**Hand-over note: granule-spreading helicopter**

I visited a contractor who treats rice and hillside plots for farmers. It flies its own machines, keeps two mechanics and pays for every repair. It wants an unmanned petrol helicopter that spreads granules, with a ground trolley. With its sister firms it would take 200 a year.

What they need:

- Payload of 12 kg of compound fertiliser, which is 12 litres. A full load should be out within two minutes, and the trim must not shift as it empties.
- A 120 cc class petrol engine, which their mechanics know.
- Twenty minutes of flying between refuellings.
- Two people lift it on and off the trolley, so no more than 40 kg empty, without the trolley.
- It travels on its trolley in a van bay 2.5 m long, 1.2 m wide and 1.5 m high. The trolley rolls on concrete and van floors only.
- Fields reach 40 °C. Fertiliser dust gets everywhere and corrodes things.
- Full-load landings at 3 g must not bend anything.
- The rotor must stand still while the engine idles, because people walk up to refill.
- If the engine stops in the air, the pilot must still be able to steer it down.
- Their chargers are 12 V.

Repairs decide whether they reorder. Main blades are what they break most, so a new pair should cost us no more than €200 to make. Blades and worn drive parts must be changed with hand tools. The spreading equipment must come off in one piece for washing.

We can sell at a price that allows a works cost of €9,000 for aircraft and trolley together. They won't pay for expensive tooling through the price, and 200 a year doesn't spread it far.

Processes and suppliers are open.

---

**What has to be lifted**

I start with mass. I budget 30 kg for the empty aircraft and 9 kg for the trolley, but adding up the pieces gives an estimated 33.5 kg for the aircraft and 10 kg for the trolley. With 12 kg of granules and 1.8 litres of fuel it takes off at about 47 kg, or 461 N, so I design for that.

A 2.41 m rotor sweeps 4.56 m². Its induced velocity is √(461 / (2 × 1.225 × 4.56)) = 6.4 m/s, so ideal hover takes 3.0 kW. At an assumed efficiency of 0.62 that is 4.8 kW. A 2.0 m rotor would need a fifth more, out of the reserve I want on a hot day. The larger one costs no van length, because its blades fold.

The engine is a bought water-cooled flat twin of 9 kW at 7,500 rpm, or 11.5 N m. I want the rotor near 1,250 rpm, so the reduction is six to one. One belt stage would need a 132-tooth pulley, 336 mm across, beside a 22-tooth one. An enclosed steel gearbox would bring castings, oil and seals. I use two open stages: a 22 to 30 tooth belt, then a 17-tooth steel pinion on a 75-tooth acetal ring. The ratio is 6.02. At 95% efficiency the rotor gets at most 65 N m; hover needs 4.8 kW / 131 rad/s = 37 N m. The tail rotor's 37 / 1.4 = 26 N take about 0.4 kW more, and the 300 W generator another 0.4. So hovering asks (4.8 + 0.4) / 0.95 + 0.4 = 5.9 kW of the engine.

At 65 N m the tooth force is 65 / 0.094 = 690 N. Over a 28 mm face at module 2.5 that bends the acetal teeth at about 23 MPa. Acetal runs dry and is cheap to hob, but it grows when warm, so I cut the pinion teeth thin to leave backlash. That ring is the part of the drive I trust least in heat.

A centrifugal clutch takes hold at about 3,500 rpm. Two sprag freewheels sit inside the driven pulley. The tail drive leaves the countershaft on the rotor's side of them, so if the engine stops, the main rotor keeps the tail rotor turning.

**Where 12 litres can hang**

A belly hopper is the obvious choice. But under the frames there is only 160 mm down to the ground, and the spreading disc and its motor need most of it. Twelve litres there would mean much taller legs. I put one hopper on each side instead, centred on the mast, so the trim holds as both empty through one gate. Together they hold 12.4 litres. Their funnels' valleys fall at 37°.

Hopper walls, gate and welded seams are stainless, against the fertiliser. The funnels are moulded ASA, and one shape serves both sides. The whole unit hangs on four pegs. Four screws and one plug free it for washing.

**Frame, legs and skin**

Two laser-cut 3 mm 6061 plates stand 90 mm apart, with milled blocks between them. This needs no tooling, and a bent plate is replaced alone. The mast hangs in an upper deck and a tower, with a third bearing at its foot.

Each landing strut is a 50 × 8 mm strip of 7075. At 3 g a front leg takes 0.26 × 1,383 = 360 N. Over 260 mm from the block's edge that is 94 N m. Between the bolt holes 39 mm of width is left, a section modulus of 416 mm³, which makes 225 MPa. The strip is bent at a 56 mm outer radius, which is tight for this alloy, so the bends need a crack check. Inside that is six thicknesses, where hard 7075-T6 wants eight or more, so the strip is bent soft and hardened to T6 afterwards, which adds a heat treatment.

For the shell, laminate in moulds means hours of hand work on each. Thermoformed ASA needs only simple tools, and the cost aim settles it. The fuel tank is rotationally moulded polyethylene, caught between the frames.

**Blades that get broken**

Moulded carbon blades would be light, but each takes mould time and hand lay-up, and €200 a pair rules them out. I rout a nose spar with its root from 7075 and bond a spruce afterbody behind it. The metal in front brings the centre of mass close to the pitch axis at a quarter of the chord.

The price is weight. A blade of about 0.9 kg, centred near 0.6 m, pulls 0.9 × 0.6 × 131² = 9.3 kN. I design for 11 kN, which covers nearly a tenth of overspeed. The 10 mm shoulder bolt is in double shear: 11,000 / 157 = 70 MPa. With the grip's own pull, about 11.5 kN reaches the M8 bolt in the spindle's end, which is 314 MPa on 36.6 mm² for a class 12.9 bolt. The spindle's wall round that thread sees 183 MPa, so it is 42CrMo4. Preload, thread notches and flapping aren't in these sums, so the fatigue of bolt and spindle must be worked out before release. A 51201 thrust bearing in each grip lets the blade turn under this pull.

The root is round about its bolt. With the grips set crosswise, both blades fold back along the boom.

**Steering**

Three servos push the swashplate. The side links stand 38 mm ahead of the mast and the rear one 76 mm behind, so each takes a third of the collective load. At its rated 1.6 N m on a 25 mm horn a servo gives 64 N. Three give 192 N, which at the 48 mm pitch arms is 4.6 N m per blade, and three times that at peak. I estimate 3 to 6 N m in manoeuvres. Above 4.6 only the peak covers that, so if the load lasts there, stronger servos are needed. Travel is limited only in software.

The tail rotor turns 1.4 m behind the mast and must hold 65 / 1.4 = 46 N. Shafts with two bevel boxes would do it, but one toothed belt with a quarter twist inside the boom is cheaper and needs no oil. The boom is 40 × 1.5 mm tube. Without help from its stays it bends at 46 N × 985 mm / 1,683 mm³ = 27 MPa. With the main rotor level, its tips pass roughly 110 mm from those of the tail rotor. How far they flap down towards it in a hard landing is still to be calculated. The tail blades are built like the main ones.

**Power and leads**

Everything electric runs from 12 V. A 300 W generator on the engine carries the load and charges a 5 Ah battery. Either source alone keeps the controls alive. Each branch has its own fuse. The heavy starter and generator leads run between the frames in cushioned clips, and the tail servo's lead runs along the boom through rubber bushes.

**Building it, and taking it apart again**

Mast, gear and countershaft hang from the upper deck first. The frames close on them and on the tank. Engine, clutch and drive belt go in from below as one unit, and a jack bolt tensions the belt. The tail belt is drawn through the boom and looped over both pulleys before the bearing blocks at the feet of mast and countershaft go on. Those blocks come off singly, so either belt can be changed without lifting out the mast. Head, spreader, shell and blades follow.

The trolley is TIG-welded stainless tube, with the skids 652 mm above the floor.

**Against the brief**

- 12 kg or 12 litres: the volume is only just met, at 12.4 litres with the granules levelled to the brim. Lift is calculated with a power reserve of 9 / 5.9 = 1.5 at 15 °C. At 40 °C thinner air leaves about 8.3 / 6.1 = 1.4, to be tested.
- Load out in two minutes: an estimated 0.18 kg/s gives 67 s, to be tested. The hoppers have no lids, so the effect of downwash on fine granules needs a test too.
- Steady trim: met fore and aft, as both hoppers are centred on the mast. Sideways it needs both spouts to flow alike, to be tested.
- 120 cc petrol engine: met.
- Twenty minutes: 5.9 kW × 0.5 kg/kWh × 0.33 h is 0.97 kg, about 1.3 of 1.8 litres. The consumption is assumed, so to be tested.
- 40 kg empty: an estimated 33.5 kg, over my own budget, to be weighed.
- Van bay: met, at 2.21 m long, 0.80 m wide and 1.30 m high with the blades folded at flat pitch. By its weight alone the aircraft would only rest on the trolley, so for rolling it about a buckled strap holds each skid on its rails. For the drive it must be strapped down as well.
- Trolley on hard floors: about 15 kg on the worst castor while all four share the load. On an uneven floor two could carry most of it, up to (47 + 10) / 2 = 28.5 kg each, which would overload 20 kg castors by over 40%. So they are rated at 40 kg, still to be tested. They are taller, which shortens the legs. Their 50 mm wheels are no use in a field.
- 3 g landing: landing level, the struts pass on paper, at 225 MPa against a yield of about 460. On one skid that doubles to 450 MPa, which is too close, so they need more section. Skids, bolts and frames aren't worked out yet; the whole machine is to be tested.
- 40 °C and dust: cooling and the acetal ring are to be tested, once the radiator's heat balance and the hot teeth's fatigue strength are known. Corrosion is open: many parts, the spreader's deck and stirrup among them, are bare aluminium, and mast, spindle and tail shaft are bare steel, so they need a coating, and the disc's motor must be a sealed one.
- Rotor still at idle: to be tested with the idle speed set.
- Steering down without the engine: to be tested.
- 12 V charging: the voltage class is met. The battery is lithium iron phosphate, so the chargers' end voltage is to be checked.
- Hand-tool repairs and one-piece spreader: provided for. The spreader comes off downward, so the aircraft must stand on its trolley. The drive belt is a slow job: nose shell, spreader, chin panel, front strut and its bridge come off first, then the countershaft's foot block and the tail belt from its front pulley, and then the engine comes out from below. With that strut off, only the rear one would hold the aircraft up over the mechanic, so the trolley has a prop under the frames' nose: two posts on arms from its front cross rail. The engine comes down behind the posts. Its carburettor would land on the front cross rail, so 250 mm down the engine is drawn back 90 mm between the frames, and then lowered past the rail. An M8 screw on each post stays down until the chin panel is off, and is wound up 34 mm to the frames before the strut is undone. The acetal ring is slower still: it reaches through windows in both side frames, which must first come off the upper deck. Both belt changes and the ring's are to be tried.
- €9,000, and €200 a pair of blades: not costed, nor are the moulds for shell, funnels and tank. All need quotes before release. Flat plates, the thermoformed shell, the open reduction and the spruce-backed blades serve these aims.

design.py (build123d, millimetres) builds the pieces and their assembly, and ends with product, the parts list, where each made piece names the folder of its shop programs. Its other words: bodies: what moves as one, the first standing still; joins: how the copies of a body hold; joints: a tree, each at 0 in the pose drawn; loops: pins that close a linkage; couples: gears, screws, belts and cables; cables: drawn only; order: each copy with the way it comes from, and how far; show: about six seconds of the product at work; yearly: how many are made in a year; spec: the ratings, loads, sizes and flows of such a product; drives: what moves each axis; tools: tool points with their payload; balances: it walks, flies, swims or balances. Part 1 of 6:

FILE: design.py
"""Petrol crop helicopter of the 120 cc, 12 kg class, with its granule spreader, on its ground trolley.

Aircraft coordinates: x forward from the mast, y to the left, z up from the underside of the skids.
"""
import functools
import math

from build123d import *


PITCH = {2.5: 0.45, 3: 0.5, 4: 0.7, 5: 0.8, 6: 1, 8: 1.25, 10: 1.5, 12: 0.75, 16: 1}  # metric threads
TIGHT, SNUG = 0.01, 0.008  # interference at a ball bearing's rings; on the tail's small journals

SHELL_WALL = 1.8
SEAM_X, SEAM_GAP = 10, 1
# x, top, shoulder (y, z, radius), waist y, skirt y
REAR_ROWS = [(-495, 430, 42, 426, 16, 44, 24), (-450, 477, 68, 471, 26, 70, 40), (-400, 509, 92, 502, 36, 94, 58), (-330, 530, 114, 521, 44, 116, 78),
             (-250, 538, 127, 528, 46, 129, 92), (-160, 541, 134, 530, 46, 136, 98), (-70, 541, 138, 530, 46, 140, 101), (20, 538, 139, 527, 46, 141, 102)]
REAR_WAIST_Z, REAR_WAIST_R, SKIRT_Z = 372, 400, 150
REAR_END_X = -485
REAR_OUTLINE = [(REAR_END_X, 327, 0), (-430, 312, 160), (-360, 265, 300), (-262, 165, 20), (-112, 165, 0), (-112, 402, 28), (-40, 412, 200), (SEAM_X, 412, 0)]
FUEL_WINDOW = [(-252, 204, 20), (-146, 204, 20), (-144, 258, 40), (-166, 305, 60), (-164, 372, 20), (-252, 372, 20)]
MAST_HOLE = (234, 176)
# x, top, shoulder (y, z, radius), valley (y, z, radius), cheek (y, z, radius)
NOSE_ROWS = [(0, 539, 139, 528, 46, 142, 396, 20, 240, 382, 14), (110, 530, 143, 519, 46, 152, 418, 26, 242, 402, 14), (240, 506, 148, 495, 42, 166, 416, 30, 242, 401, 14),
             (360, 477, 152, 466, 36, 178, 411, 34, 242, 398, 14), (450, 448, 152, 438, 32, 185, 403, 34, 238, 393, 14), (520, 419, 145, 410, 30, 180, 389, 34, 218, 381, 14),
             (560, 399, 133, 391, 30, 164, 376, 34, 196, 369, 13), (592, 377, 116, 370, 30, 143, 359, 34, 170, 353, 12)]
NOSE_DRAFT, NOSE_SKIRT_Z, NOSE_TIP_R = 1.5, 190, 6
NOSE_TIP = [(440, 560, 0), (582, 390, 40), (596, 180, 0)]
NOSE_OUTLINE = [(SEAM_X, 412, 0), (112, 408, 14), (112, 200, 0), (231, 200, 30), (330, 277, 500), (448, 344, 40), (600, 344, 0)]
RADIATOR_WINDOW = [(243, -62, 10), (305, -62, 10), (325, -118, 12), (538, -100, 12), (538, 100, 12), (325, 118, 12), (305, 62, 10), (243, 62, 10)]
LOUVRE_X, LOUVRE_YS, LOUVRE = 164, (174, 191, 208, 225), (82, 9)
GRILLE_WALL, GRILLE_LAP, BOND_LINE = 1.5, 8, 0.15
GRILLE_X, GRILLE_SLOT, GRILLE_PITCH, GRILLE_COUNT = 431, (45, 8), (49, 11.5), (4, 17)  # behind it the window stays open for the coolant's cap
SPINE_STRIP_X, SPINE_STRIP_WIDTH = (-476, -124), 30  # backs the joint of the canopy's halves
REAR_POSTS = [(-138, 324), (-256, 192)]  # x, z
NOSE_POSTS = [(209, 440), (60, 440)]
POST_LENGTHS = [76, 45, 105, 92]
BUMPER_POST = 30  # steadies the canopy's rear end from inside
SHELL_HOLE, GROMMET = 9, (11, 9)  # hole; the grommet's diameter and length
CHIN = [(116, 202), (231, 202, 3), (330, 280, 3), (447, 347, 3), (574, 347)]  # upper face
CHIN_SHEET = 1
CHIN_PLAN = [(100, 238), (400, 236), (450, 232), (520, 212), (590, 164)]
CHIN_SLOT, CHIN_POSTS = (400, 58), (212, 185)

# ---- Frame
FRAME_IN, PLATE = 45, 3
FRAME_OUT = FRAME_IN + PLATE
ENGINE_GAP_X, ENGINE_GAP_Z = (186, 282), 313  # open below: the engine comes out downward with its clutch and belt
FRAME_OUTLINE = [(-280, 160, 8), (ENGINE_GAP_X[0], 160, 6), (ENGINE_GAP_X[0], ENGINE_GAP_Z, 14), (ENGINE_GAP_X[1], ENGINE_GAP_Z, 14), (ENGINE_GAP_X[1], 218, 4), (400, 326, 40),
                 (444, 347, 10), (508, 347, 4), (508, 363, 4), (316, 425, 20), (296, 452, 10), (138, 452, 20), (110, 482, 10), (34, 482, 10), (8, 452, 10), (-72, 452, 10),
                 (-104, 416, 20), (-425, 416, 10), (-425, 318, 20), (-305, 215, 60)]
FRAME_WINDOWS = [[(-86, 182, 10), (60, 182, 10), (-86, 290, 10)], [(86, 192, 10), (86, 306, 10), (-68, 306, 10)], [(124, 192, 10), (162, 192, 10), (162, 306, 10), (124, 306, 10)],
                 [(-72, 342, 10), (72, 342, 10), (72, 382, 10), (-72, 382, 10)], [(-90, 394, 6), (90, 394, 6), (90, 431, 6), (-90, 431, 6)],
                 [(156, 342, 10), (272, 342, 10), (272, 422, 10), (156, 422, 10)]]
DECK = 16
LOWER_DECK_Z, UPPER_DECK_Z = 318, 432  # undersides
UPPER_DECK_X, UPPER_DECK_SCREWS = (-49.5, 147), (-36, 111, 138)
MAST_BLOCK, MAST_BLOCK_SCREWS = 56, (-20, 20)
BEARING_BLOCK, BEARING_BLOCK_SCREWS = [(-21, 20, 8), (-6, FRAME_IN), (30, FRAME_IN)], (4, 22)  # half its outline; x from the shaft
ENGINE_PLATE, ENGINE_PLATE_SCREWS, BRIDGE_SCREWS = 98, (-41, -14, 14), (2, 24)
TAKE_UP, JACK_BOLT, JACK_THREAD = (-10, 3), 50, 24  # engine and clutch slide back to slip the drive belt on, and are jacked forward to tension it
CLUTCH_POST_AT, CLUTCH_POST_D, CLUTCH_POST_PILOT, CLUTCH_POST_THREAD = (41, 35), 16, (10, 5), 16  # two posts carry the clutch's top bearing in line with the crankshaft
CABLE_GUARD, CABLE_GUARD_Z, CABLE_GUARD_SHEET, CABLE_GUARD_SCREWS = (176, 54), (372, 395.5, 430), 1, [(-81, 378), (81, 378)]
BLOCK, BLOCK_SIDE_SCREWS, BLOCK_BOLTS, BLOCK_WINDOW = (50, 14), 16, (15, 24), (36, 30)
NOSE_BLOCK_X = 480
STRUT_BRIDGE_X, STRUT_BRIDGE_SCREWS, STRUT_BRIDGE_WINDOW = 116, (126, 151, 176), (162, 68, 44)  # its rear end; x, length and width of its window
TRAY_X, TRAY_Z, TRAY_SHEET, TRAY_LIP, TRAY_SCREWS, TRAY_SCREW_Z = (-420, -104), 392, 1.5, 22, (-408, -268, -125), 406
PANEL_OUTLINE = [(-254, 328, 5), (-146, 328, 5), (-146, 350, 5), (-190, 386, 5), (-254, 386, 5)]  # the switch panel, behind the left fuel window
PANEL_SHEET, PANEL_POST, PANEL_SCREWS = 2, 50, [(-246, 378), (-154, 338)]
STOP_BUTTON, MASTER_SWITCH, CHARGE_SOCKET = (-231, 348, 16), (-202, 350, 12), (-180, 342, 12)  # x, z, thread
ACCESSORY_AT, RELAY_AT, REGULATOR_AT, ACCESSORY_PITCH = (335, 320), (-347, 352), (-347, 300), 60  # pump and ignition; starter relay and rectifier; servo regulator
ACCESSORY = (48, 40, 28)
HEAVY_LEAD, LEAD_HOLE, LEAD_GROMMET_AT, LEAD_CLIPS, CLIP_DROP = 8, 12, (-266, 372), [(-103, 311), (103, 262)], 11  # the starter's and the generator's leads run between the frames
CLINCH_HOLE = 5.4
WASHER = 0.8  # an M4 washer's thickness
CLEAR = {2.5: 2.9, 3: 3.4, 4: 4.5, 5: 5.5, 6: 6.6}  # clearance holes
SHOULDER_PLAY, BOLT_WASHER = 0.02, 1.5  # of a fitted bolt in its reamed hole; the washer under its nut

# ---- Landing gear
STRUT_XS, STRUT_WIDTH, STRUT_SHEET, STRUT_TOP, STRUT_RADIUS, LEG_LEAN = (-245, 226), 50, 8, 160, 56, 9
SKID_Y, SKID_D, SKID_WALL, SKID_LOOP = 305, 16, 1, 51
SKID_BENDS, SKID_ENDS, SKID_BOLT_PITCH, SKID_SLEEVE = (-301, 283), (-220, 201), 26, 6

# ---- Engine, clutch and reduction
MODULE, GEAR_TEETH, PINION_TEETH, BACKLASH = 2.5, 75, 17, 0.15
PINION_BACKLASH = 0.35  # the steel teeth are cut thinner, to leave the acetal ring room to grow when hot
COUNTER_X = MODULE * (GEAR_TEETH + PINION_TEETH) / 2
ENGINE_X = COUNTER_X + 119.6  # centres of a 448 mm HTD 8M belt
GEAR_Z, GEAR_FACE, GEAR_BORE, GEAR_RECESS, GEAR_BOLT_R, GEAR_BOLTS = 398, 28, 126, (148, 8), 68.5, 6
GEAR_BOSS_D, GEAR_BOSS_Z, GEAR_PIN_Z, GEAR_FLATS = 38, 374, 384, 34
GEAR_WINDOW = [(24, 0, 7), (55, -20, 7), (60, 0, 30), (55, 20, 7)]
DRIVE_BELT_Z, DRIVE_TEETH, DRIVEN_TEETH = 383.5, 22, 30
HTD8, HTD5 = (8, 0.686, 3.5, 5.2, 2.2), (5, 0.572, 2.16, 3.1, 1.7)  # pitch, pitch line over the tips, groove depth and width, belt's back
DRIVE_BELT_WIDTH, TAIL_BELT_WIDTH = 20, 9
TAIL_DRIVE_TEETH, TAIL_PULLEY_TEETH = 20, 19
COUNTERSHAFT = [(0, 325), (15.01, 325), (15.01, 366), (17.02, 366), (17.02, 395.5), (22, 395.5), (28, 397), (47.5, 397), (47.5, 427), (28, 427), (20, 432), (15.01, 432), (15.01, 441), (0, 441)]
CLUTCH_DRUM = [(76, 336), (81, 336), (81, 364), (32, 364), (32, 371), (20, 371), (20, 432), (15.01, 432), (15.01, 441), (0, 441),
               (0, 368), (14, 368), (14, 366), (18.99, 366), (18.99, 360), (76, 360)]
FLAT = (6, 0.5)  # under a set screw: width and depth
TAIL_DRIVE_SCREW_Z = 361.5
CLUTCH_Z, CLUTCH_FACE = 337, 16
KEY, KEY_Z = (6, 20), 384  # DIN 6885 A 6 x 6 x 20
ENGINE_BOLT, CYLINDER_Z, CYLINDER_OFFSET = 28, 275, 8
JACKET_NIPPLES, NIPPLE_RISE = (70, 102), 37
HOSE, HOSE_CLIP_X, HOSE_CLIP_DROP = 11, 39, 13  # a clip under the clutch bridge keeps the hose between the jackets off the clutch's shaft and pulley
EXHAUST_X, EXHAUST_Y, EXHAUST_BOLT, SILENCER = -41, 88, 20, 50
SHIELD, SHIELD_Z, SHIELD_SHEET, SHIELD_GAP = (54, 64), (228, 321), 0.8, 6
CARB_X, CARB_Z, THROTTLE_SERVO_Z, KEY_HOLE = 305, 296, 360.5, 10  # the hole lets the throttle link's screw and its key through the frame
RADIATOR, RADIATOR_AT, RADIATOR_TILT, RADIATOR_LUGS, RADIATOR_LUG_DROP = (200, 220, 26), (420, 0, 409), 18, (-92, 30), 26
SHROUD, FAN, FAN_X, FAN_PITCH = 12, (80, 38), -40, 90  # depth of the plenum under the core; size and depth of the three fans that draw through it
HEADER_TANK, COOLANT_CAP, COOLANT_CAP_X = (66, 80), (32, 12), -140
RADIATOR_INLET, RADIATOR_OUTLET, RADIATOR_SEAL = (-114, -90, 12), (60, 124, 13), 8
TANK, TANK_R, TANK_WALL, TANK_X, TANK_Z = (103, 202, 107), 24, 3, -198, 266  # 1.8 litres and an air space
TANK_BELLY = 9  # between the frames it stands out this far all round, so that it can't slide through their windows
TANK_PAD = (3, 12, 2)  # foam angle: thickness, width, and thickness as squeezed
TANK_NECK_D, TANK_NECK_Y, TANK_NECK_TOP, TANK_MOUTH = 38, -75, 76, 28

# ---- Mast, swashplate and head
ROTOR_Z, ROTOR_RADIUS, ROTOR_AZIMUTH, BLADE_PITCH = 620, 1205, -4, 4.5
MAST_D, MAST_Z, MAST_SHOULDER = 20, (325, 604), 25
MAST_PLAY = 0.04  # above its bearings the mast is ground down, so that the swashplate slides
MAST = [(0, MAST_Z[0]), (15 + TIGHT, MAST_Z[0]), (15 + TIGHT, 334), (MAST_D - 0.02, 334), (MAST_D - 0.02, 432), (MAST_D + TIGHT, 432), (MAST_D + TIGHT, 444), (MAST_SHOULDER, 444),
        (MAST_SHOULDER, 478), (MAST_D + TIGHT, 478), (MAST_D + TIGHT, 490), (MAST_D - MAST_PLAY, 490), (MAST_D - MAST_PLAY, MAST_Z[1]), (0, MAST_Z[1])]
CROSS_BOLT = (6, 35)  # shoulder: diameter and length
TOWER = [(30, -3), (35.97, -3), (35.97, 0), (72, 0), (72, 6), (48, 6), (48, 42), (41.99, 42), (41.99, 30), (36, 30), (36, 26), (30, 26)]
TOWER_BOLT_R = 30
COLLAR_D, COLLAR_HEIGHT, COLLAR_NOSE = 34, 10, (26, 1)
SWASH_Z, FIXED_DROP, SWASH_SEAT = 538, 16, 34.98
INNER_RETAINER, OUTER_RETAINER, RETAINER_SHEET = (33, 49, 20), (55, 73, 32.5), 1.5  # bore, outside, radius of the screws
SERVO_Z, HORN = 464, 25
SERVO, SERVO_AXIS, SERVO_DEPTH, SERVO_HOLES, SERVO_EARS, HORN_FACE = (40.4, 20), 10.1, (26.7, 10), (49.5, 10), (54.5, 2.5), 18  # standard 40 x 20 servo
BALL_OFF, LINK_SPACER = 5.5, (6, 2)  # a rod end's centre from the face it is screwed to
ROD_END_REACH = 24
SIDE_BALL_Y = FRAME_OUT + HORN_FACE + BALL_OFF
REAR_BALL_X = UPPER_DECK_X[0] - PLATE - HORN_FACE - BALL_OFF
SIDE_BALL_X = -REAR_BALL_X / 2  # so that the three servos share the collective load equally
PITCH_RADIUS, ARM_WIDTH = 48, 10
SCISSORS_PIVOT, SCISSORS_BALL, SCISSORS_FACE, SCISSORS_WIDTH, SCISSORS_SCREWS = (80, 488), 62, 2.1, 26, ((-7, -16.5), (7, -16.5))
SCISSORS_SHEET = 4
DRIVER_PIVOT, DRIVER_BALL, DRIVER_ARM, SHORT_LINK, LINK_PLATE = (16, 582), (40, 14.6), 40, 28, 4.8
HUB_LENGTH, HUB_D, HUB_NECK, HUB_BOTTOM, HUB_PIN_Z = 72, 38, (50, 34), 572, 592
SPINDLE_D, SPINDLE_HALF, DAMPER = 12, 82, (22, 12)
DAMPER_SEAT, TEETER_BORE = 21.5, 15
GRIP = [(27.99, 38), (38, 38), (38, 142), (27.99, 142), (27.99, 62), (14, 62), (14, 47), (22, 47), (22, 46), (27.99, 46)]
GRIP_FLAT, GRIP_SLOT_X, GRIP_SCREWS, BLADE_BOLT_X, BLADE_BOLT = 17.5, 94, (51, 58.5), 126, 10
GRIP_SEAT, GRIP_SEAT_X, ARM_PLAY = 16.5, (28, 70), 0.15  # the groove that keys the pitch arm
PITCH_ARM = [(64, -GRIP_SEAT, 0), (40, -GRIP_SEAT, 6), (34, -21.5, 6), (6, -30, 6), (-6, -30, 3), (-6, BALL_OFF - PITCH_RADIUS, 1), (12, BALL_OFF - PITCH_RADIUS, 6), (44, -23.5, 6), (64, -23.5, 1)]
BLADE_ROOT, BLADE_BUSH = 14, (14, 24)  # the bush reaches across the grip's bore, so that the bolt takes the blade's pull in shear
# The section is symmetric, and its centre of mass, its centre of lift and the pitch axis all lie at a quarter of the chord.
# radius, leading edge, trailing edge, thickness, thickness of the edges
BLADE_ROWS = [(103, -22, 22, 18, 11), (150, -22, 22, 18, 11), (250, -22, 66, 10.6, 1.2), (1150, -22, 66, 10.6, 1.2), (1185, -8, 66, 8.5, 1.2), (ROTOR_RADIUS, 26, 66, 4.5, 1.2)]
BLADE_SPAR = [(166, 36), (250, -2, 30), (1150, -2, 30), (1185, 12, 20), (ROTOR_RADIUS, 46)]  # its rear edge
BLADE_TONGUE, GLUE_GAP = (3, 6), 0.1  # thickness and width, along the spar's straight run
AIRFOIL = [(0, 0), (0.0125, 0.28), (0.05, 0.57), (0.1, 0.77), (0.2, 0.95), (0.3, 1), (0.45, 0.93), (0.6, 0.76), (0.8, 0.43), (1, 0)]  # NACA 00xx

# ---- Boom and tail
BOOM_Z, BOOM_D, BOOM_WALL, BOOM_FRONT = 350, 40, 1.5, -275
BOOM_CLAMP_XS, BOOM_CLAMP, BOOM_CLAMP_BOLT_Y, BOOM_CLAMP_SCREWS = (-405, -290), (20, 28, 0.5), 27, (9, 21)  # length, height, half gap
BAND_XS, BAND_WIDTH, BAND_D, BAND_BOSS, BAND_EYE, BAND_LUG, BAND_PINCH, BAND_SLIT = (-505, -565, -897, -1150), 10, 46, (14, 40), 28, (12, 36), 30, 2.5
TIE_XS, TIE_ANGLE = (-650, -760, -1030, -1175), 45
STAY_D, STAY_FOOT = 8, (-328, 248)
GUARD_D, GUARD_R = 8, 16
GUARD = [(-1140, 322), (-1244, 322), (-1347, 88), (-1402, 88), (-1428, 300), (-1428, 345)]
SLEEVE_D, SLEEVE_LENGTH = 18, 186
ANTENNA, ANTENNA_POST, LINK_BOX = (60, 21), 35, (86, 66, 24)
LINK_BOX_HOLES = tuple((x - sum(BAND_XS[:2]) / 2, 0) for x in BAND_XS[:2])
TAIL_X, TAIL_HUB_Y, TAIL_RADIUS, TAIL_AZIMUTH, TAIL_PITCH = -1400, -83, 215, 55, 6
CASE_SQUARE, CASE_X, CASE_CHEEK, CASE_POCKET, CASE_SCREWS = 46, (-37, 26, 44, 94), (21, 20), (-19, 21, 30), (62, 84)  # x from the tail shaft: rear, shoulder, seat, front
CASE_SOCKET, BELT_WAY = BOOM_D + 0.1, (36, 20)
CASE_SLIT, CASE_RELIEF, CASE_LUG, CASE_PINCH = 3, (50, 55, 8), (67, 79, 14, 10), 28  # the socket's clamp: x, x and depth under the axis; x, x, width and height
TAIL_SHAFT_D, TAIL_PULLEY_SCREW_Y = 8, 10
TAIL_SHAFT = [(0, TAIL_HUB_Y - 9), (8 + SNUG, TAIL_HUB_Y - 9), (8 + SNUG, -22.5), (10.5, -22.5), (10.5, -21), (8 + SNUG, -21), (8 + SNUG, 20.8), (0, 20.8)]
TAIL_HUB = [(0, -32.5), (8 + SNUG, -32.5), (8 + SNUG, -14), (10.5, -14), (10.5, -9), (18, -9), (18, 9), (10.5, 9), (10.5, 14), (8 + SNUG, 14), (8 + SNUG, 32.5), (0, 32.5)]
TAIL_GRIP_D, TAIL_GRIP_X, TAIL_GRIP_FLAT, TAIL_HORN, TAIL_SLOT_X, TAIL_BOLT_X = 22, (14, 19, 22, 61), 10, 20, 39, 53
TAIL_LINK_X, YOKE = 9.5, (14, 50, 9)
TAIL_ROOT, TAIL_BOLT, TAIL_BUSH, TAIL_THRUST = 6, 5, (7, 14), (1.5, 3.5)  # the thrust bearing: its housing washer and the rest
TAIL_BLADE_ROWS = [(42, -10, 10, 7.6, 4.8), (63, -10, 10, 7.6, 4.8), (83, -10, 31, 5.6, 1), (TAIL_RADIUS, -10, 29, 5.6, 1)]  # built like the main blades
TAIL_SPAR, TAIL_TONGUE = [(67, 18), (83, -0.5, 8), (TAIL_RADIUS, -0.5)], (1.4, 3)
SLIDER_SLEEVE = [(8.05, 0), (12.01, 0), (12.01, 25.5), (14.6, 25.5), (14.6, 30), (8.05, 30)]
SLEEVE_LEAD, YOKE_GAP, PITCH_RING, PITCH_RING_SCREW_R = 3, 6.5, 7, 13.5
FORK_PIVOT_X, FORK_TAIL, FORK_EYE, FORK_WIDTH, FORK_BACK, FORK_SLOT = 38, 12, 12, 8, (9, 15), 1.2  # the forked lever pushes the ring on both sides of the shaft
TAIL_SERVO_Y, TAIL_SERVO_Z = 46, 16

# ---- Spreader
HOPPER_HALF, HOPPER_Y, HOPPER_Z, HOPPER_SHEET = 98, (54, 228), (198, 384), 0.8  # the two hold 12.4 litres
HOPPER_RADIUS = 11  # its corners are rolled, for the brake has no room between such long legs
HOPPER_SCREW_X, HOPPER_SCREW_Z, HOPPER_BACK_HALF, HOPPER_ROOF, HOPPER_SPACER = 103, 226, 111, 105, (8, 16, 5.7)  # the conical spacers lead the unit over the frames
HOOK_X, HOOK_Z, HOOK_SHIFT, HOOK_EAR, HOPPER_PEG = 111, 350, 7, (128, 332, 362), (6, 8)  # it is lifted over four pegs and drawn back, and then hangs on them
CHUTE_WALL, CHUTE_LAP, CHUTE_PLAY, CHUTE_DRAFT, CHUTE_SCREW_XS, CHUTE_SIDE_Y, CHUTE_TAB = 2, 10, 0.05, 0.6, (-66, 0, 66), 90, (16, 3.6)
CHUTE_ZS = (107, 246)  # foot and rim of the funnel: its valleys fall at 37 degrees
SPOUT, SPOUT_Y, SPOUT_R, SPOUT_ROOF = (28, 40), 44, 6, (152, 20)  # it reaches in under the frames; its roof's height at the funnel, and its slope
SPREADER_Z, SPREADER_DECK, SPREADER_SCREW, CHUTE_BOSS = 116, (124, 23), (24, 17), (8, 3.5)  # underside; half length and width; the bosses that carry it, and their cored holes
GATE_SHEET, GATE_BLADE = 2, [(-8, 0), (-16, 22, 4), (-16, 60), (0, 66), (16, 66, 5), (16, 22, 4), (8, 0)]
GATE_APRON = (55, 22, 60)  # radius, width and angle: it keeps the spout's outer half shut, so that 0.18 kg/s fall near the disc's middle and are thrown sideways
STIRRUP_HALF, STIRRUP_Z, STIRRUP_WIDTH, STIRRUP_SCREW = 98, 76, 28, (117, 7)
DISC_D, DISC_Z, DISC_SHEET, DISC_HUB, VANE, VANES = 180, 84, 3, 12, (2.5, 9), 6
MOTOR, MOTOR_BOLT_R, DISC_INSERT = (50, 28), 14, (5, 8, 12.5)  # the brass insert for the disc's set screw: diameter, length, radius of its face

# ---- Avionics
BATTERY, BATTERY_X, BATTERY_STRAPS = (118, 54, 62), -342, (-372, -312)
CONTROLLER, CONTROLLER_X, CONTROLLER_FEET = (66, 50, 24), -228, (24, 17)
CONTROLLER_HOLES = tuple((i * CONTROLLER_FEET[0], j * CONTROLLER_FEET[1]) for i in (-1, 1) for j in (-1, 1))
REGULATOR, RECTIFIER, RECEIVER = (48, 26, 16), (48, 56, 22), (48, 26, 14)
PAYLOAD_PLUG, PAYLOAD_PLUG_AT = (40, 18, 14), (-140, 196)
BOARD_PLUGS = {"supply": (-19, -31), "generator": (1, -31), "regulator": (20, -31), "controller": (-32, 8), "ignition": (-22, 33), "stop": (-11.5, 33), "starter": (-2.5, 33),
               "gate": (8, 33), "cooling": (32, 17), "spreader": (32, -4)}
BOARD, BOARD_X, BOARD_HOLES, BOARD_RISE = (74, 76, 1.6), -147, (33, 34), 8

# ---- Trolley
FLOOR = 652  # the skids above the floor
TROLLEY_XS, TROLLEY_Y, TUBE, TUBE_WALL = (-257, 307), 355, 25, 1
SOCKET, SOCKET_WALL, SOCKET_LENGTH = 28, 1.4, 110
SKID_RAIL = 50
CASTOR_HEIGHT, CASTOR_PLATE, SHELF_BAR, SHELF_YS = 70, 8, (25, 3), (200, 0)
SKID_STRAP = (25, 1.5)  # width and thickness
PROP_AT, PROP_HEIGHT, PROP_SCREW = (480, 42), 300, 50  # x and y of its posts, so low that the chin panel slides off over them; their screws reach up to the frames


LOW = (Align.CENTER, Align.CENTER, Align.MIN)
HIGH = (Align.CENTER, Align.CENTER, Align.MAX)


def rounded(corners, close=True):
    """A wire of lines and arcs through corners (u, v) or (u, v, radius)."""
    points = [Vector(*c[:2]) for c in corners]
    arcs = []
    for k, (c, p) in enumerate(zip(corners, points)):
        if len(c) < 3 or not c[2] or (not close and k in (0, len(points) - 1)):
            arcs.append((p, None, p))
            continue
        a, b = (points[k - 1] - p).normalized(), (points[(k + 1) % len(points)] - p).normalized()
        half = math.acos(a.dot(b)) / 2
        leg = c[2] / math.tan(half)
        arcs.append((p + a * leg, p + (a + b).normalized() * (c[2] / math.sin(half) - c[2]), p + b * leg))
    edges = []
    for k, (start, middle, end) in enumerate(arcs):
        if middle is not None:
            edges.append(Edge.make_three_point_arc(start, middle, end))
        after = arcs[(k + 1) % len(arcs)][0]
        if (close or k < len(arcs) - 1) and (after - end).length > 1e-6:
            edges.append(Edge.make_line(end, after))
    return Wire(edges)


def outline(corners):
    """A flat face with those corners, facing up."""
    face = Face(rounded(corners))
    return face if face.normal_at().Z > 0 else -face


def shifted(corners, by):
    """An open run of corners moved to its right by one distance, or one for each leg; the radii follow."""
    points = [Vector(*c[:2]) for c in corners]
    ways = [(b - a).normalized() for a, b in zip(points, points[1:])]
    by = by if isinstance(by, list) else [by] * len(ways)
    out = []
    for k, (c, p) in enumerate(zip(corners, points)):
        i, j = max(k - 1, 0), min(k, len(ways) - 1)
        a, b = ways[i], ways[j]
        turn = a.cross(b).Z
        q = p + (Vector(a.Y, -a.X) * by[i] if abs(turn) < 1e-9 else (a * by[j] - b * by[i]) / turn)
        out.append((q.X, q.Y, c[2] + math.copysign(1, turn) * (by[i] + by[j]) / 2 if len(c) > 2 and c[2] else 0))
    return out


def strip(corners, thickness):
    """The section of a bent sheet: one face runs through the corners, the metal lies to its right."""
    return outline(corners + shifted(corners, thickness)[::-1])


def even(rows, count):
    """Rows at even steps in x, on a curve through the given ones that never overshoots them."""
    rates = [[(v - u) / (b[0] - a[0]) for u, v in zip(a, b)] for a, b in zip(rows, rows[1:])]
    slopes = [rates[0], *([2 * p * q / (p + q) if p * q > 0 else 0 for p, q in zip(a, b)] for a, b in zip(rates, rates[1:])), rates[-1]]
    out = []
    for x in (rows[0][0] + (rows[-1][0] - rows[0][0]) * i / (count - 1) for i in range(count)):
        k = max(i for i, row in enumerate(rows[:-1]) if row[0] <= x)
        h = rows[k + 1][0] - rows[k][0]
        t = (x - rows[k][0]) / h
        out.append(tuple((1 + 2 * t) * (1 - t) ** 2 * a + t * (1 - t) ** 2 * h * p + t * t * (3 - 2 * t) * b + t * t * (t - 1) * h * q for a, b, p, q in zip(rows[k], rows[k + 1], slopes[k], slopes[k + 1])))
    return out


def skin(sections, depth):
    """A solid lofted along x through (x, corners) sections, which run from right to left over the top; depth moves its skin inward."""
    wires = []
    for k, (x, corners) in enumerate(sections):
        (x0, before), (x1, after) = sections[max(k - 1, 0)], sections[min(k + 1, len(sections) - 1)]
        by = []
        for i in range(len(corners) - 1):
            way = (Vector(*corners[i + 1][:2]) - Vector(*corners[i][:2])).normalized()
            drift = sum((Vector(*after[n][:2]) - Vector(*before[n][:2]) for n in (i, i + 1)), Vector()) / 2
            by.append(depth * math.hypot(1, way.cross(drift).Z / (x1 - x0)))
        run = shifted(corners, by)
        run[0], run[-1] = (run[0][0], corners[0][1] - depth), (run[-1][0], corners[-1][1] - depth)
        wires.append(Plane.YZ.offset(x) * rounded(run))
    return Solid.make_loft(wires)


def both_sides(half):
    """A run of corners from the middle outward, completed to one from -y over the middle to +y."""
    return [(-c[0], *c[1:]) for c in half[:0:-1]] + half


def chamfered(profile, size=0.5, sharp=0):
    """A turned outline of (diameter, z) corners, metal on its left, with its square outside corners broken, but for those on the "sharp" diameter."""
    points = [Vector(d / 2, z) for d, z in profile]
    out = []
    for k, p in enumerate(points):
        a, b = p - points[k - 1], points[(k + 1) % len(points)] - p
        cut = min(size, a.length / 3, b.length / 3)
        square = p.X not in (0, sharp / 2) and cut > 0.02 and a.normalized().cross(b.normalized()).Z > 0.999
        out += [p - a.normalized() * cut, p + b.normalized() * cut] if square else [p]
    return [(round(p.X, 3), round(p.Y, 3)) for p in out]


def on(point, z_dir=(0, 0, 1), x_dir=None):
    """The place at a point whose z runs along z_dir."""
    return Plane(point, x_dir=x_dir, z_dir=z_dir).location


def drill(d, depth):
    """A hole down from each current place."""
    Cylinder(d / 2, depth, align=HIGH, mode=Mode.SUBTRACT)


def tap(d, depth):
    """A blind thread, with its core hole running on."""
    drill(d, depth)
    drill(round(d - PITCH[d], 1), depth + 3 * PITCH[d])


def seat(d, depth, lead=0.5):
    """A bore with a lead-in chamfer."""
    drill(d, depth)
    Cone(d / 2, d / 2 + lead, lead, align=HIGH, mode=Mode.SUBTRACT)


def lathe_section(profile, size=0.5):
    return Plane.XZ * outline(chamfered(profile, size))


def joint_between(a, b, first, second):
    """The elbow that lies "first" from a and "second" from b, to the left of the line from a to b."""
    a, way = Vector(*a), Vector(*b) - Vector(*a)
    along = (first ** 2 - second ** 2 + way.length ** 2) / (2 * way.length)
    way = way.normalized()
    return a + way * along + Vector(-way.Y, way.X) * math.sqrt(first ** 2 - along ** 2)


def gear_outline(teeth, backlash):
    """Involute teeth at 20 degrees, the first one on +x."""
    pitch, angle = MODULE * teeth / 2, math.radians(20)
    base, root, tip = pitch * math.cos(angle), pitch - 1.25 * MODULE, pitch + MODULE
    involute = lambda r: math.tan(math.acos(base / r)) - math.acos(base / r)
    half = lambda r: (math.pi * MODULE / 2 - backlash) / (2 * pitch) + involute(pitch) - involute(max(r, base))
    polar = lambda r, a: Vector(r * math.cos(a), r * math.sin(a))
    radii, step, edges = [root + (tip - root) * k / 5 for k in range(6)], 2 * math.pi / teeth, []
    for a in (k * step for k in range(teeth)):
        edges += [Edge.make_spline([polar(r, a - half(r)) for r in radii]), Edge.make_three_point_arc(polar(tip, a - half(tip)), polar(tip, a), polar(tip, a + half(tip))),
                  Edge.make_spline([polar(r, a + half(r)) for r in radii[::-1]]), Edge.make_three_point_arc(polar(root, a + half(root)), polar(root, a + step / 2), polar(root, a + step - half(root)))]
    return Face(Wire(edges))


def pulley_radius(belt, teeth):
    """The radius over a toothed pulley's tips."""
    return belt[0] * teeth / (2 * math.pi) - belt[1]


def servo_screws():
    """The four ear holes round a servo's output."""
    return [(SERVO_AXIS - SERVO[0] / 2 + i * SERVO_HOLES[0] / 2, j * SERVO_HOLES[1] / 2) for i in (-1, 1) for j in (-1, 1)]


def servo_bay(depth):
    """The window and tapped holes for a servo at each current place."""
    with Locations((SERVO_AXIS - SERVO[0] / 2, 0)):
        Box(SERVO[0] + 0.6, SERVO[1] + 0.6, depth, align=HIGH, mode=Mode.SUBTRACT)
    with Locations(*servo_screws()):
        drill(3, depth)


# ---- Standard parts
CAP_HEAD = {2.5: (4.5, 2), 3: (5.5, 2.5), 4: (7, 3), 5: (8.5, 4), 6: (10, 5), 8: (13, 6), 10: (16, 8)}  # diameter, key
NUT = {3: (5.5, 2.4, 4, 1.8), 4: (7, 3.2, 5, 2.2), 5: (8, 4.7, 6.2, 2.7), 6: (10, 5.2, 7, 3), 8: (13, 6.8, 9.2, 4), 10: (16, 8.4, 11.4, 5), 12: (14, 2.5, 2.5, 2.5),
       16: (19, 3, 3, 3)}  # flats, hexagon, lock nut, thin nut
BEARINGS = {"6004": (20, 27, 42, 12), "6002": (15, 20.4, 32, 9), "6001": (12, 17.1, 28, 8), "6801": (12, 14.9, 21, 5), "698": (8, 11.5, 19, 6), "688": (8, 10.6, 16, 5),
            "6809": (45, 50, 58, 7)}  # bore, inner ring, outside, width


def housing(name):
    """The diameter and depth of a bearing's seat."""
    return BEARINGS[name][2] - TIGHT, BEARINGS[name][3]


@functools.cache
def make_cap_screw(d, length):
    with BuildPart() as screw:
        Cylinder(CAP_HEAD[d][0] / 2, d, align=LOW)
        chamfer(screw.edges().sort_by(Axis.Z)[-1], d / 10)
        Cylinder(d / 2, length, align=HIGH)
        with BuildSketch(Plane.XY.offset(d)):
            RegularPolygon(CAP_HEAD[d][1] / 2, 6, major_radius=False)
        extrude(amount=-0.55 * d, mode=Mode.SUBTRACT)
    return screw.part


@functools.cache
def make_round_screw(d, length, head, height):
    with BuildPart() as screw:
        Cylinder(head / 2, height, align=LOW)
        chamfer(screw.edges().sort_by(Axis.Z)[-1], 0.55 * height)
        Cylinder(d / 2, length, align=HIGH)
        with BuildSketch(Plane.XY.offset(height)):
            RegularPolygon(0.3 * d, 6, major_radius=False)
        extrude(amount=-0.6 * height, mode=Mode.SUBTRACT)
    return screw.part


@functools.cache
def make_shoulder_screw(d, length, thread, threaded, head, height):
    with BuildPart() as screw:
        Cylinder(head / 2, height, align=LOW)
        Cylinder((d - SHOULDER_PLAY) / 2, length, align=HIGH)
        Cylinder(thread / 2, length + threaded, align=HIGH)
        with BuildSketch(Plane.XY.offset(height)):
            RegularPolygon(d / 4, 6, major_radius=False)
        extrude(amount=-0.65 * height, mode=Mode.SUBTRACT)
    return screw.part


def make_hexagon_bolt(d, length, height):
    with BuildPart() as bolt:
        with BuildSketch():
            RegularPolygon(NUT[d][0] / 2, 6, major_radius=False)
        extrude(amount=height)
        Cylinder(d / 2, length, align=HIGH)
    return bolt.part


@functools.cache
def make_rod(d, length, align=HIGH):
    with BuildPart() as rod:
        Cylinder(d / 2, length, align=align)
        chamfer(rod.edges().filter_by(GeomType.CIRCLE), d / 10)
    return rod.part


@functools.cache
def make_nut(d, thin=False, lock=True):
    flats, hexagon, tall, low = NUT[d]
    with BuildPart() as nut:
        with BuildSketch():
            RegularPolygon(flats / 2, 6, major_radius=False)
        extrude(amount=low if thin else hexagon)
        if lock and not thin:
            Cylinder(0.46 * flats, tall, align=LOW)
        Cylinder(d / 2, tall, align=LOW, mode=Mode.SUBTRACT)
    return nut.part


@functools.cache
def make_ring(bore, outside, length, edge=0.0):
    """A washer, spacer, bush or bearing ring."""
    with BuildPart() as ring:
        revolve(lathe_section([(bore, 0), (outside, 0), (outside, length), (bore, length)], size=edge) if edge else Plane.XZ * outline([(bore / 2, 0), (outside / 2, 0), (outside / 2, length), (bore / 2, length)]))
    return ring.part


def make_inner_ring(name):
    bore, inner, _, width = BEARINGS[name]
    return make_ring(bore, inner, width, 0.3)


def make_outer_ring(name):
    _, inner, outside, width = BEARINGS[name]
    return make_ring(inner + 0.1, outside, width, 0.3)


@functools.cache
def make_clinch_nut():
    with BuildPart() as nut:
        Cylinder(3.95, 2, align=LOW)
        Cylinder(CLINCH_HOLE / 2, 0.9, align=HIGH)
        Cylinder(2, 6, mode=Mode.SUBTRACT)
    return nut.part


@functools.cache
def make_standoff(d, length, stud):
    with BuildPart() as standoff:
        with BuildSketch():
            RegularPolygon(d, 6, major_radius=False)
        extrude(amount=length)
        Cylinder(d / 2, stud, align=HIGH)
        with Locations((0, 0, length)):
            drill(d, min(10, length - 2))
    return standoff.part


@functools.cache
def make_ball(bore, sphere, width):
    with BuildPart() as ball:
        Sphere(sphere / 2)
        Box(sphere, sphere, width, mode=Mode.INTERSECT)
        Cylinder(bore / 2, width, mode=Mode.SUBTRACT)
    return ball.part


@functools.cache
def make_ball_race(sphere, outside, width):
    with BuildPart() as race:
        Cylinder(outside / 2, width)
        Sphere(sphere / 2 + 0.03, mode=Mode.SUBTRACT)
    return race.part


@functools.cache
def make_rod_end():
    with BuildPart() as body:  # the bore along z, the shank along +x
        Cylinder(7, 4.4)
        chamfer(body.edges().filter_by(GeomType.CIRCLE), 0.8)
        with Locations(on((ROD_END_REACH, 0, 0), (1, 0, 0))):
            Cylinder(2.1, ROD_END_REACH - 5.5, align=HIGH)
            Cylinder(3.75, 14, align=HIGH)
            drill(4, 12)
        Sphere(4.78, mode=Mode.SUBTRACT)
    return body.part


@functools.cache
def make_servo_case():
    middle = SERVO_AXIS - SERVO[0] / 2
    with BuildPart() as case:
        with BuildSketch(Plane.XY.offset(-SERVO_DEPTH[0])):
            with Locations((middle, 0)):
                RectangleRounded(*SERVO, 1)
        extrude(amount=sum(SERVO_DEPTH))
        with BuildSketch():
            with Locations((middle, 0)):
                RectangleRounded(SERVO_EARS[0], SERVO[1], 1.6)
            with Locations(*servo_screws()):
                Circle(CLEAR[3] / 2, mode=Mode.SUBTRACT)
        extrude(amount=SERVO_EARS[1])
        with Locations((0, 0, SERVO_DEPTH[1] + 1.6)):
            Cylinder(6.5, 1.6, align=HIGH)
            drill(6, 6)
    return case.part


@functools.cache
def make_servo_output():
    with BuildPart() as output:
        with BuildSketch(Plane.XY.offset(HORN_FACE - 2)):
            RegularPolygon(2.9, 6)  # the 25-tooth spline
        extrude(amount=-3)
        with Locations((0, 0, HORN_FACE - 5)):
            Cylinder(2.95, HORN_FACE - SERVO_DEPTH[1] - 0.7, align=HIGH)
        with Locations((0, 0, HORN_FACE - 2)):
            drill(3, 7)
    return output.part


@functools.cache
def make_servo_horn():
    with BuildPart() as horn:
        with BuildSketch(Plane.XY.offset(HORN_FACE)):
            with Locations((HORN / 2, 0)):
                SlotCenterToCenter(HORN, 9)
            Circle(1.6, mode=Mode.SUBTRACT)
            with Locations((HORN, 0)):
                Circle(2, mode=Mode.SUBTRACT)
        extrude(amount=-5)
        with BuildSketch(Plane.XY.offset(HORN_FACE - 2)):
            RegularPolygon(2.9, 6)
        extrude(amount=-3, mode=Mode.SUBTRACT)
    return horn.part


@functools.cache
def make_pulley(belt, teeth, width, bore, hub=None, keyed=False, flanged=True):
    """A toothed pulley, its belt centred on z = 0. hub: diameter and length, with an M4 set screw along +x."""
    radius, face = pulley_radius(belt, teeth), width + 2
    with BuildPart() as pulley:
        with BuildSketch():
            Circle(radius)
            with PolarLocations(radius, teeth):
                SlotOverall(2 * belt[2], belt[3], mode=Mode.SUBTRACT)
        extrude(amount=face / 2, both=True)
        if flanged:
            with Locations((0, 0, face / 2 + 0.75), (0, 0, -face / 2 - 0.75)):
                Cylinder(radius + 2.8, 1.5)
        if hub:
            with Locations((0, 0, face / 2 + 1.5)):
                Cylinder(hub[0] / 2, hub[1], align=LOW)
                with Locations(on((hub[0] / 2, 0, hub[1] / 2), (1, 0, 0))):
                    drill(4, hub[0] / 2)
        Cylinder(bore / 2, 80, mode=Mode.SUBTRACT)
        if keyed:
            with Locations((0, bore / 2)):
                Box(KEY[0], 5.6, 80, mode=Mode.SUBTRACT)
    return pulley.part


def make_drive_belt():
    big, small, span = pulley_radius(HTD8, DRIVEN_TEETH), pulley_radius(HTD8, DRIVE_TEETH), ENGINE_X - COUNTER_X
    lean = math.asin((big - small) / span)
    with BuildPart() as belt:
        for off, mode in ((HTD8[4], Mode.ADD), (0.02, Mode.SUBTRACT)):
            a, b = Vector(math.sin(lean), math.cos(lean)) * (big + off), Vector(span, 0) + Vector(math.sin(lean), math.cos(lean)) * (small + off)
            with BuildSketch():
                with BuildLine():
                    Line(a, b)
                    ThreePointArc(b, (span + small + off, 0), (b.X, -b.Y))
                    Line((b.X, -b.Y), (a.X, -a.Y))
                    ThreePointArc((a.X, -a.Y), (-big - off, 0), a)
                make_face()
            extrude(amount=DRIVE_BELT_WIDTH / 2, both=True, mode=mode)
        for side in (-1, 1):  # teeth on the free runs only
            with Locations(Rot(0, 0, -side * math.degrees(lean))):
                with Locations(*[(s, side * (big - 1.2)) for s in range(22, 106, HTD8[0])]):
                    Cylinder(2.3, DRIVE_BELT_WIDTH)
    return belt.part


def make_tail_belt():
    """From the countershaft's pulley, with a quarter twist, to the tail shaft's; the teeth are left off."""
    front, rear, span, back = pulley_radius(HTD5, TAIL_DRIVE_TEETH) + 0.02, pulley_radius(HTD5, TAIL_PULLEY_TEETH) + 0.02, COUNTER_X - TAIL_X, HTD5[4]
    with BuildPart() as belt:
        for side in (-1, 1):
            for t in (k / 12 for k in range(13)):
                turn = min(max((t - 1 / 12) * 1.2, 0), 1) * math.pi / 2
                with BuildSketch(Plane((-span * t, side * (front + back / 2) * (1 - t), side * (rear + back / 2) * t), x_dir=(0, math.cos(turn), math.sin(turn)), z_dir=(1, 0, 0))):
                    Rectangle(back, TAIL_BELT_WIDTH)
            loft(ruled=True)
        for radius, plane in ((front, Plane.XY), (rear, Plane((-span, 0, 0), x_dir=(-1, 0, 0), z_dir=(0, 1, 0)))):
            with BuildSketch(plane):
                Circle(radius + back)
                Circle(radius, mode=Mode.SUBTRACT)
                Rectangle(50, 50, align=(Align.MAX, Align.CENTER), mode=Mode.SUBTRACT)
            extrude(amount=TAIL_BELT_WIDTH / 2, both=True)
    return belt.part


def make_key(width, length):
    with BuildPart() as key:
        with BuildSketch():
            SlotOverall(length, width)
        extrude(amount=width)
    return key.part


@functools.cache
def make_grommet():
    d, length = GROMMET
    with BuildPart() as grommet:
        revolve(Plane.XZ * outline([(2, 0), (SHELL_HOLE / 2 - 0.3, 0), (d / 2 - 0.3, 2.6), (d / 2 - 0.3, 3.4), (SHELL_HOLE / 2, 3.4), (SHELL_HOLE / 2, length - 3.4), (d / 2, length - 3.4), (d / 2, length, 1), (2, length)]))
    return grommet.part


@functools.cache
def make_lead_grommet():
    bore, groove = HEAVY_LEAD / 2, LEAD_HOLE / 2
    with BuildPart() as grommet:  # its groove from z = 0 to -PLATE, over a tapered lip
        revolve(Plane.XZ * outline([(bore, -PLATE - 3), (groove - 0.3, -PLATE - 3), (groove + 0.7, -PLATE - 0.6), (groove + 0.7, -PLATE), (groove, -PLATE), (groove, 0), (groove + 2, 0),
                                    (groove + 2, 2, 1), (bore, 2)]))
    return grommet.part


@functools.cache
def make_lead_clip(lead, drop):
    """Its tab lies on z = 0, round the screw; the lead or hose runs along x."""
    radius = lead / 2 + 1.5
    with BuildPart() as clip:
        with BuildSketch(Plane.YZ):
            with Locations((-drop, radius)):
                Circle(radius)
            with Locations((-drop, 0)):
                Rectangle(drop + 5, 1.6, align=Align.MIN)
            with Locations((-drop, radius)):
                Circle(lead / 2, mode=Mode.SUBTRACT)
        extrude(amount=5, both=True)
        Cylinder(CLEAR[4] / 2, 4, mode=Mode.SUBTRACT)
    return clip.part


@functools.cache
def make_hopper_spacer():
    small, large, length = HOPPER_SPACER
    with BuildPart() as cone:
        Cone(large / 2, small / 2, length, align=LOW)
        Cylinder(2.15, length, align=LOW, mode=Mode.SUBTRACT)
    return cone.part


@functools.cache
def make_tank_pad():
    """Round the tank; its flange, on z = 0, lies against the tank's belly."""
    thickness, width, _ = TANK_PAD
    with BuildPart() as pad:
        for height, length in ((thickness, width), (TANK_BELLY, thickness)):
            with BuildSketch():
                RectangleRounded(TANK[0] + 2 * height, TANK[2] + 2 * height, TANK_R + height)
                RectangleRounded(TANK[0], TANK[2], TANK_R, mode=Mode.SUBTRACT)
            extrude(amount=length)
        chamfer(pad.faces().sort_by(Axis.Z)[0].inner_wires()[0].edges(), 1.2)
    return pad.part


@functools.cache
def make_strap(width, height, radius, thickness=1.5, band=16):
    with BuildPart() as strap:
        with BuildSketch():
            RectangleRounded(width + 2 * thickness, height + 2 * thickness, radius + thickness)
            RectangleRounded(width, height, radius, mode=Mode.SUBTRACT)
        extrude(amount=band / 2, both=True)
    return strap.part


@functools.cache
def make_cable_tie():
    """Round the boom and a lead, which lies on +y."""
    lean = math.acos((BOOM_D - 3) / (BOOM_D + 3))
    with BuildPart() as tie:
        with BuildSketch():
            for radius, mode in ((BOOM_D / 2 + 1, Mode.ADD), (BOOM_D / 2, Mode.SUBTRACT)):
                Circle(radius, mode=mode)
                add(outline([(radius * math.sin(lean), radius * math.cos(lean)), (0, radius / math.cos(lean)), (-radius * math.sin(lean), radius * math.cos(lean)), (0, 0)]), mode=mode)
        extrude(amount=1.8, both=True)
    return tie.part


@functools.cache
def make_castor():
    with BuildPart() as castor:  # swivel, wheel and brake drawn as one
        Cylinder(4, 15, align=LOW)
        Cylinder(14, 12, align=HIGH)
        with BuildSketch(Plane.XZ):
            add(outline([(-14, -11), (14, -11), (27, -48, 5), (13, -52, 4)]))
        extrude(amount=12, both=True)
        with Locations((20, 0, -14)):
            Box(80, 19.5, 45, align=HIGH, mode=Mode.SUBTRACT)
        with Locations(on((20, 0, 25 - CASTOR_HEIGHT), (0, 1, 0))):
            Cylinder(25, 18)
            Cylinder(3, 27)
    return castor.part


# ---- Bought units
def make_engine():
    """Water-cooled flat twin with starter, flywheel generator, carburettor and air filter; the crankshaft is the z axis."""
    carb = CARB_X - ENGINE_X
    with BuildPart() as engine:
        revolve(Plane.XZ * outline([(0, 204), (40, 204, 8), (40, 228), (36, 232), (41, 246, 8), (41, 300, 8), (34, 308), (19.98, 308), (19.98, 326), (0, 326)]))
        with BuildSketch(Plane.XY.offset(LOWER_DECK_Z)):
            RectangleRounded(72, 72, 8)
        extrude(amount=-14)
        for side in (-1, 1):
            with Locations(on((side * CYLINDER_OFFSET, 0, CYLINDER_Z), (0, side, 0), (1, 0, 0))):
                Cylinder(27, 60, align=LOW)
                with Locations((0, 0, 54)):
                    Cylinder(32, 62, align=LOW)  # water jacket
                with Locations((0, 0, 116)):
                    Cone(32, 26, 12, align=LOW)
                    Cylinder(8, 46, align=LOW)  # plug and cap
                    with PolarLocations(21, 6):
                        Cylinder(4, 15, align=LOW)
            with Locations((EXHAUST_X + 14, side * EXHAUST_Y, CYLINDER_Z)):
                Box(28, 54, 26)
            with Locations(*[(side * CYLINDER_OFFSET, side * y, CYLINDER_Z) for y in JACKET_NIPPLES]):
                Cylinder(4, NIPPLE_RISE, align=LOW)
            with Locations(on((EXHAUST_X, side * EXHAUST_Y, CYLINDER_Z), (-1, 0, 0), (0, 1, 0))):
                drill(20, 12)
                with GridLocations(2 * EXHAUST_BOLT, 0, 2, 1):
                    drill(5, 13)
        with Locations((-60, 0, 208)):
            Cylinder(19, 92, align=LOW)  # starter
            Box(60, 38, 20, align=(Align.MIN, Align.CENTER, Align.MIN))
        with Locations(on((30, 0, CARB_Z), (1, 0, 0))):
            Cylinder(12, 80, align=LOW)
        with Locations((carb, 0, CARB_Z)):
            Box(30, 26, 36)
        with Locations(on((carb + 38, 0, CARB_Z), (1, 0, 0))):
            Cone(24, 20, 36, align=LOW)  # air filter
        with Locations((0, 0, 326)):
            drill(17.1, 40)
        with Locations(*[(i * ENGINE_BOLT, j * ENGINE_BOLT, LOWER_DECK_Z) for i in (-1, 1) for j in (-1, 1)]):
            drill(6, 13)
        with Locations(on((carb, -13, CARB_Z), (0, -1, 0))):
            drill(5.06, 20)
    return engine.part


def make_crankshaft():
    top = CLUTCH_Z + CLUTCH_FACE
    with BuildPart() as crank:  # the keyed nose with its thread and pilot
        revolve(lathe_section([(0, 286.05), (17, 286.05), (17, CLUTCH_Z), (12, CLUTCH_Z), (12, top - 0.5), (10, top - 0.5), (10, top + 7), (8, top + 7), (8, top + 13), (0, top + 13)], size=0.3))
        with Locations((0, 5.5, CLUTCH_Z + 8)):
            Box(4, 4, 12)
    return crank.part


def make_throttle_lever():
    with BuildPart() as lever:
        with BuildSketch():
            with Locations((HORN / 2, 0)):
                SlotCenterToCenter(HORN, 9)
            with Locations((HORN, 0)):
                Circle(2, mode=Mode.SUBTRACT)
        extrude(amount=-3)
        Cylinder(2.5, 22.9, align=HIGH)
    return lever.part


def make_clutch_rotor():
    with BuildPart() as rotor:  # two lined shoes on a keyed hub, drawn as speed presses them into the drum
        with BuildSketch():
            Circle(CLUTCH_DRUM[0][0] / 2 + 0.02)
            Circle(25, mode=Mode.SUBTRACT)
            Rectangle(80, 8, mode=Mode.SUBTRACT)
            Circle(13)
            SlotCenterToCenter(52, 13, rotation=24)
            with GridLocations(0, 38, 1, 2):
                Rectangle(36, 5)  # springs
            Circle(6, mode=Mode.SUBTRACT)
            with Locations((0, 6)):
                Rectangle(4, 3.4, mode=Mode.SUBTRACT)
        extrude(amount=CLUTCH_FACE)
    return rotor.part


@functools.cache
def make_silencer():
    with BuildPart() as can:  # its flange on z = 0, the outlet toward -y
        with BuildSketch(Plane.XY.offset(6)):
            with Locations((0, -12)):
                RectangleRounded(66, 100, 14)
        extrude(amount=SILENCER - 6)
        fillet(can.faces().sort_by(Axis.Z)[-1].edges(), 4)
        Box(54, 26, 6, align=LOW)
        with Locations(on((0, -98, 30), (0, -1, 0))):
            Cylinder(9, 40, align=HIGH)
            drill(16, 50)
        Cylinder(10, 20, align=LOW, mode=Mode.SUBTRACT)
        with GridLocations(2 * EXHAUST_BOLT, 0, 2, 1):
            Cylinder(CLEAR[5] / 2, SILENCER, align=LOW, mode=Mode.SUBTRACT)
    return can.part

def make_radiator():
    """The core on z = 0, over its shroud and fans; the header tank with the pressure cap lies at the rear, where it is highest."""
    length, width, depth = RADIATOR
    with BuildPart() as radiator:
        Box(length, width, depth, align=LOW)
        with Locations((0, 0, depth)):
            with GridLocations(8, 0, 23, 1):
                Box(5, width - 24, 4, align=HIGH, mode=Mode.SUBTRACT)  # fins between the tubes
        Box(length, width, SHROUD, align=HIGH)
        with Locations((FAN_X, 0, 0)):
            Box(FAN[0], 2 * FAN_PITCH + FAN[0], SHROUD, align=HIGH)
        with Locations(*[(FAN_X, k * FAN_PITCH, -SHROUD - FAN[1]) for k in (-1, 0, 1)]):
            Box(FAN[0], FAN[0], FAN[1], align=LOW)
            Cylinder(FAN[0] / 2 - 2, FAN[1], align=LOW, mode=Mode.SUBTRACT)
            Cylinder(18, FAN[1], align=LOW)
            with PolarLocations(26, 5):
                with Locations((0, 0, FAN[1] / 2)):
                    Box(19, 20, 1.5, rotation=(35, 0, 0))
        with Locations((-(length + HEADER_TANK[0]) / 2, 0, 0)):
            Box(*HEADER_TANK, depth, align=LOW)
        with BuildSketch(Plane.XY.offset(depth)):
            with Locations((COOLANT_CAP_X, 0)):
                Circle(COOLANT_CAP[0] / 2)
                SlotOverall(COOLANT_CAP[0] + 20, 12, rotation=90)
        extrude(amount=COOLANT_CAP[1])
        for side in (-1, 1):
            with Locations(*[(x, side * (FRAME_IN - 5), 0) for x in RADIATOR_LUGS]):
                Box(14, 10, RADIATOR_LUG_DROP + 7, align=HIGH)
            with Locations(*[on((x, side * FRAME_IN, -RADIATOR_LUG_DROP), (0, side, 0)) for x in RADIATOR_LUGS]):
                drill(4, 10)
        with Locations(on(RADIATOR_INLET, (-1, 0, 0)), on(RADIATOR_OUTLET, (0, 1, 0))):
            Cylinder(4, 16, align=HIGH)  # hose nipples
        with Locations(on((COOLANT_CAP_X, HEADER_TANK[1] / 2, depth - 5), (0, 1, 0))):
            Cylinder(2.5, 10, align=LOW)  # the cap's overflow
    return radiator.part


def make_radiator_seal():
    """Soft foam between the core's rim and the grille, so that the fans draw outside air only. Free it stands 20 high; it is drawn as the canopy squeezes it, to 15 and less."""
    length, width, depth = RADIATOR
    with BuildPart() as seal:
        with BuildSketch(Plane(Pos(RADIATOR_AT) * Rot(0, RADIATOR_TILT, 0)).offset(depth)):
            Rectangle(length, width)
            Rectangle(length - 2 * RADIATOR_SEAL, width - 2 * RADIATOR_SEAL, mode=Mode.SUBTRACT)
        extrude(amount=30)
        add(nose_body(SHELL_WALL + BOND_LINE + GRILLE_WALL), mode=Mode.INTERSECT)
    return seal.part


def make_accessory(size=None):
    """An electric unit of that size, or the coolant pump, on a foot with two ears."""
    with BuildPart() as unit:
        with BuildSketch():
            SlotCenterToCenter(ACCESSORY_PITCH, 13)
            with GridLocations(ACCESSORY_PITCH, 0, 2, 1):
                Circle(CLEAR[4] / 2, mode=Mode.SUBTRACT)
        extrude(amount=3)
        if size:
            with BuildSketch():
                RectangleRounded(*size[:2], 4)
            extrude(amount=size[2])
        else:
            Cylinder(20, 52, align=LOW)
            Cylinder(4, 64, align=LOW)
            with Locations(on((-10, 0, 44), (0, -1, 0))):
                Cylinder(4, 30, align=LOW)
    return unit.part


@functools.cache
def make_box_unit(size, holes=(), d=CLEAR[4], depth=None):
    """An electronic unit or battery in its case, with a row of sockets at its front end."""
    with BuildPart() as unit:
        with BuildSketch():
            RectangleRounded(*size[:2], 3)
        extrude(amount=size[2])
        fillet(unit.faces().sort_by(Axis.Z)[-1].edges(), 2)
        with Locations((size[0] / 2, 0, size[2] / 2)):
            with GridLocations(0, size[1] / 4, 1, 3):
                Box(4, size[1] / 6, 5, mode=Mode.SUBTRACT)
        if holes:
            with Locations(*holes):
                Cylinder(d / 2, depth or size[2], align=LOW, mode=Mode.SUBTRACT)
    return unit.part
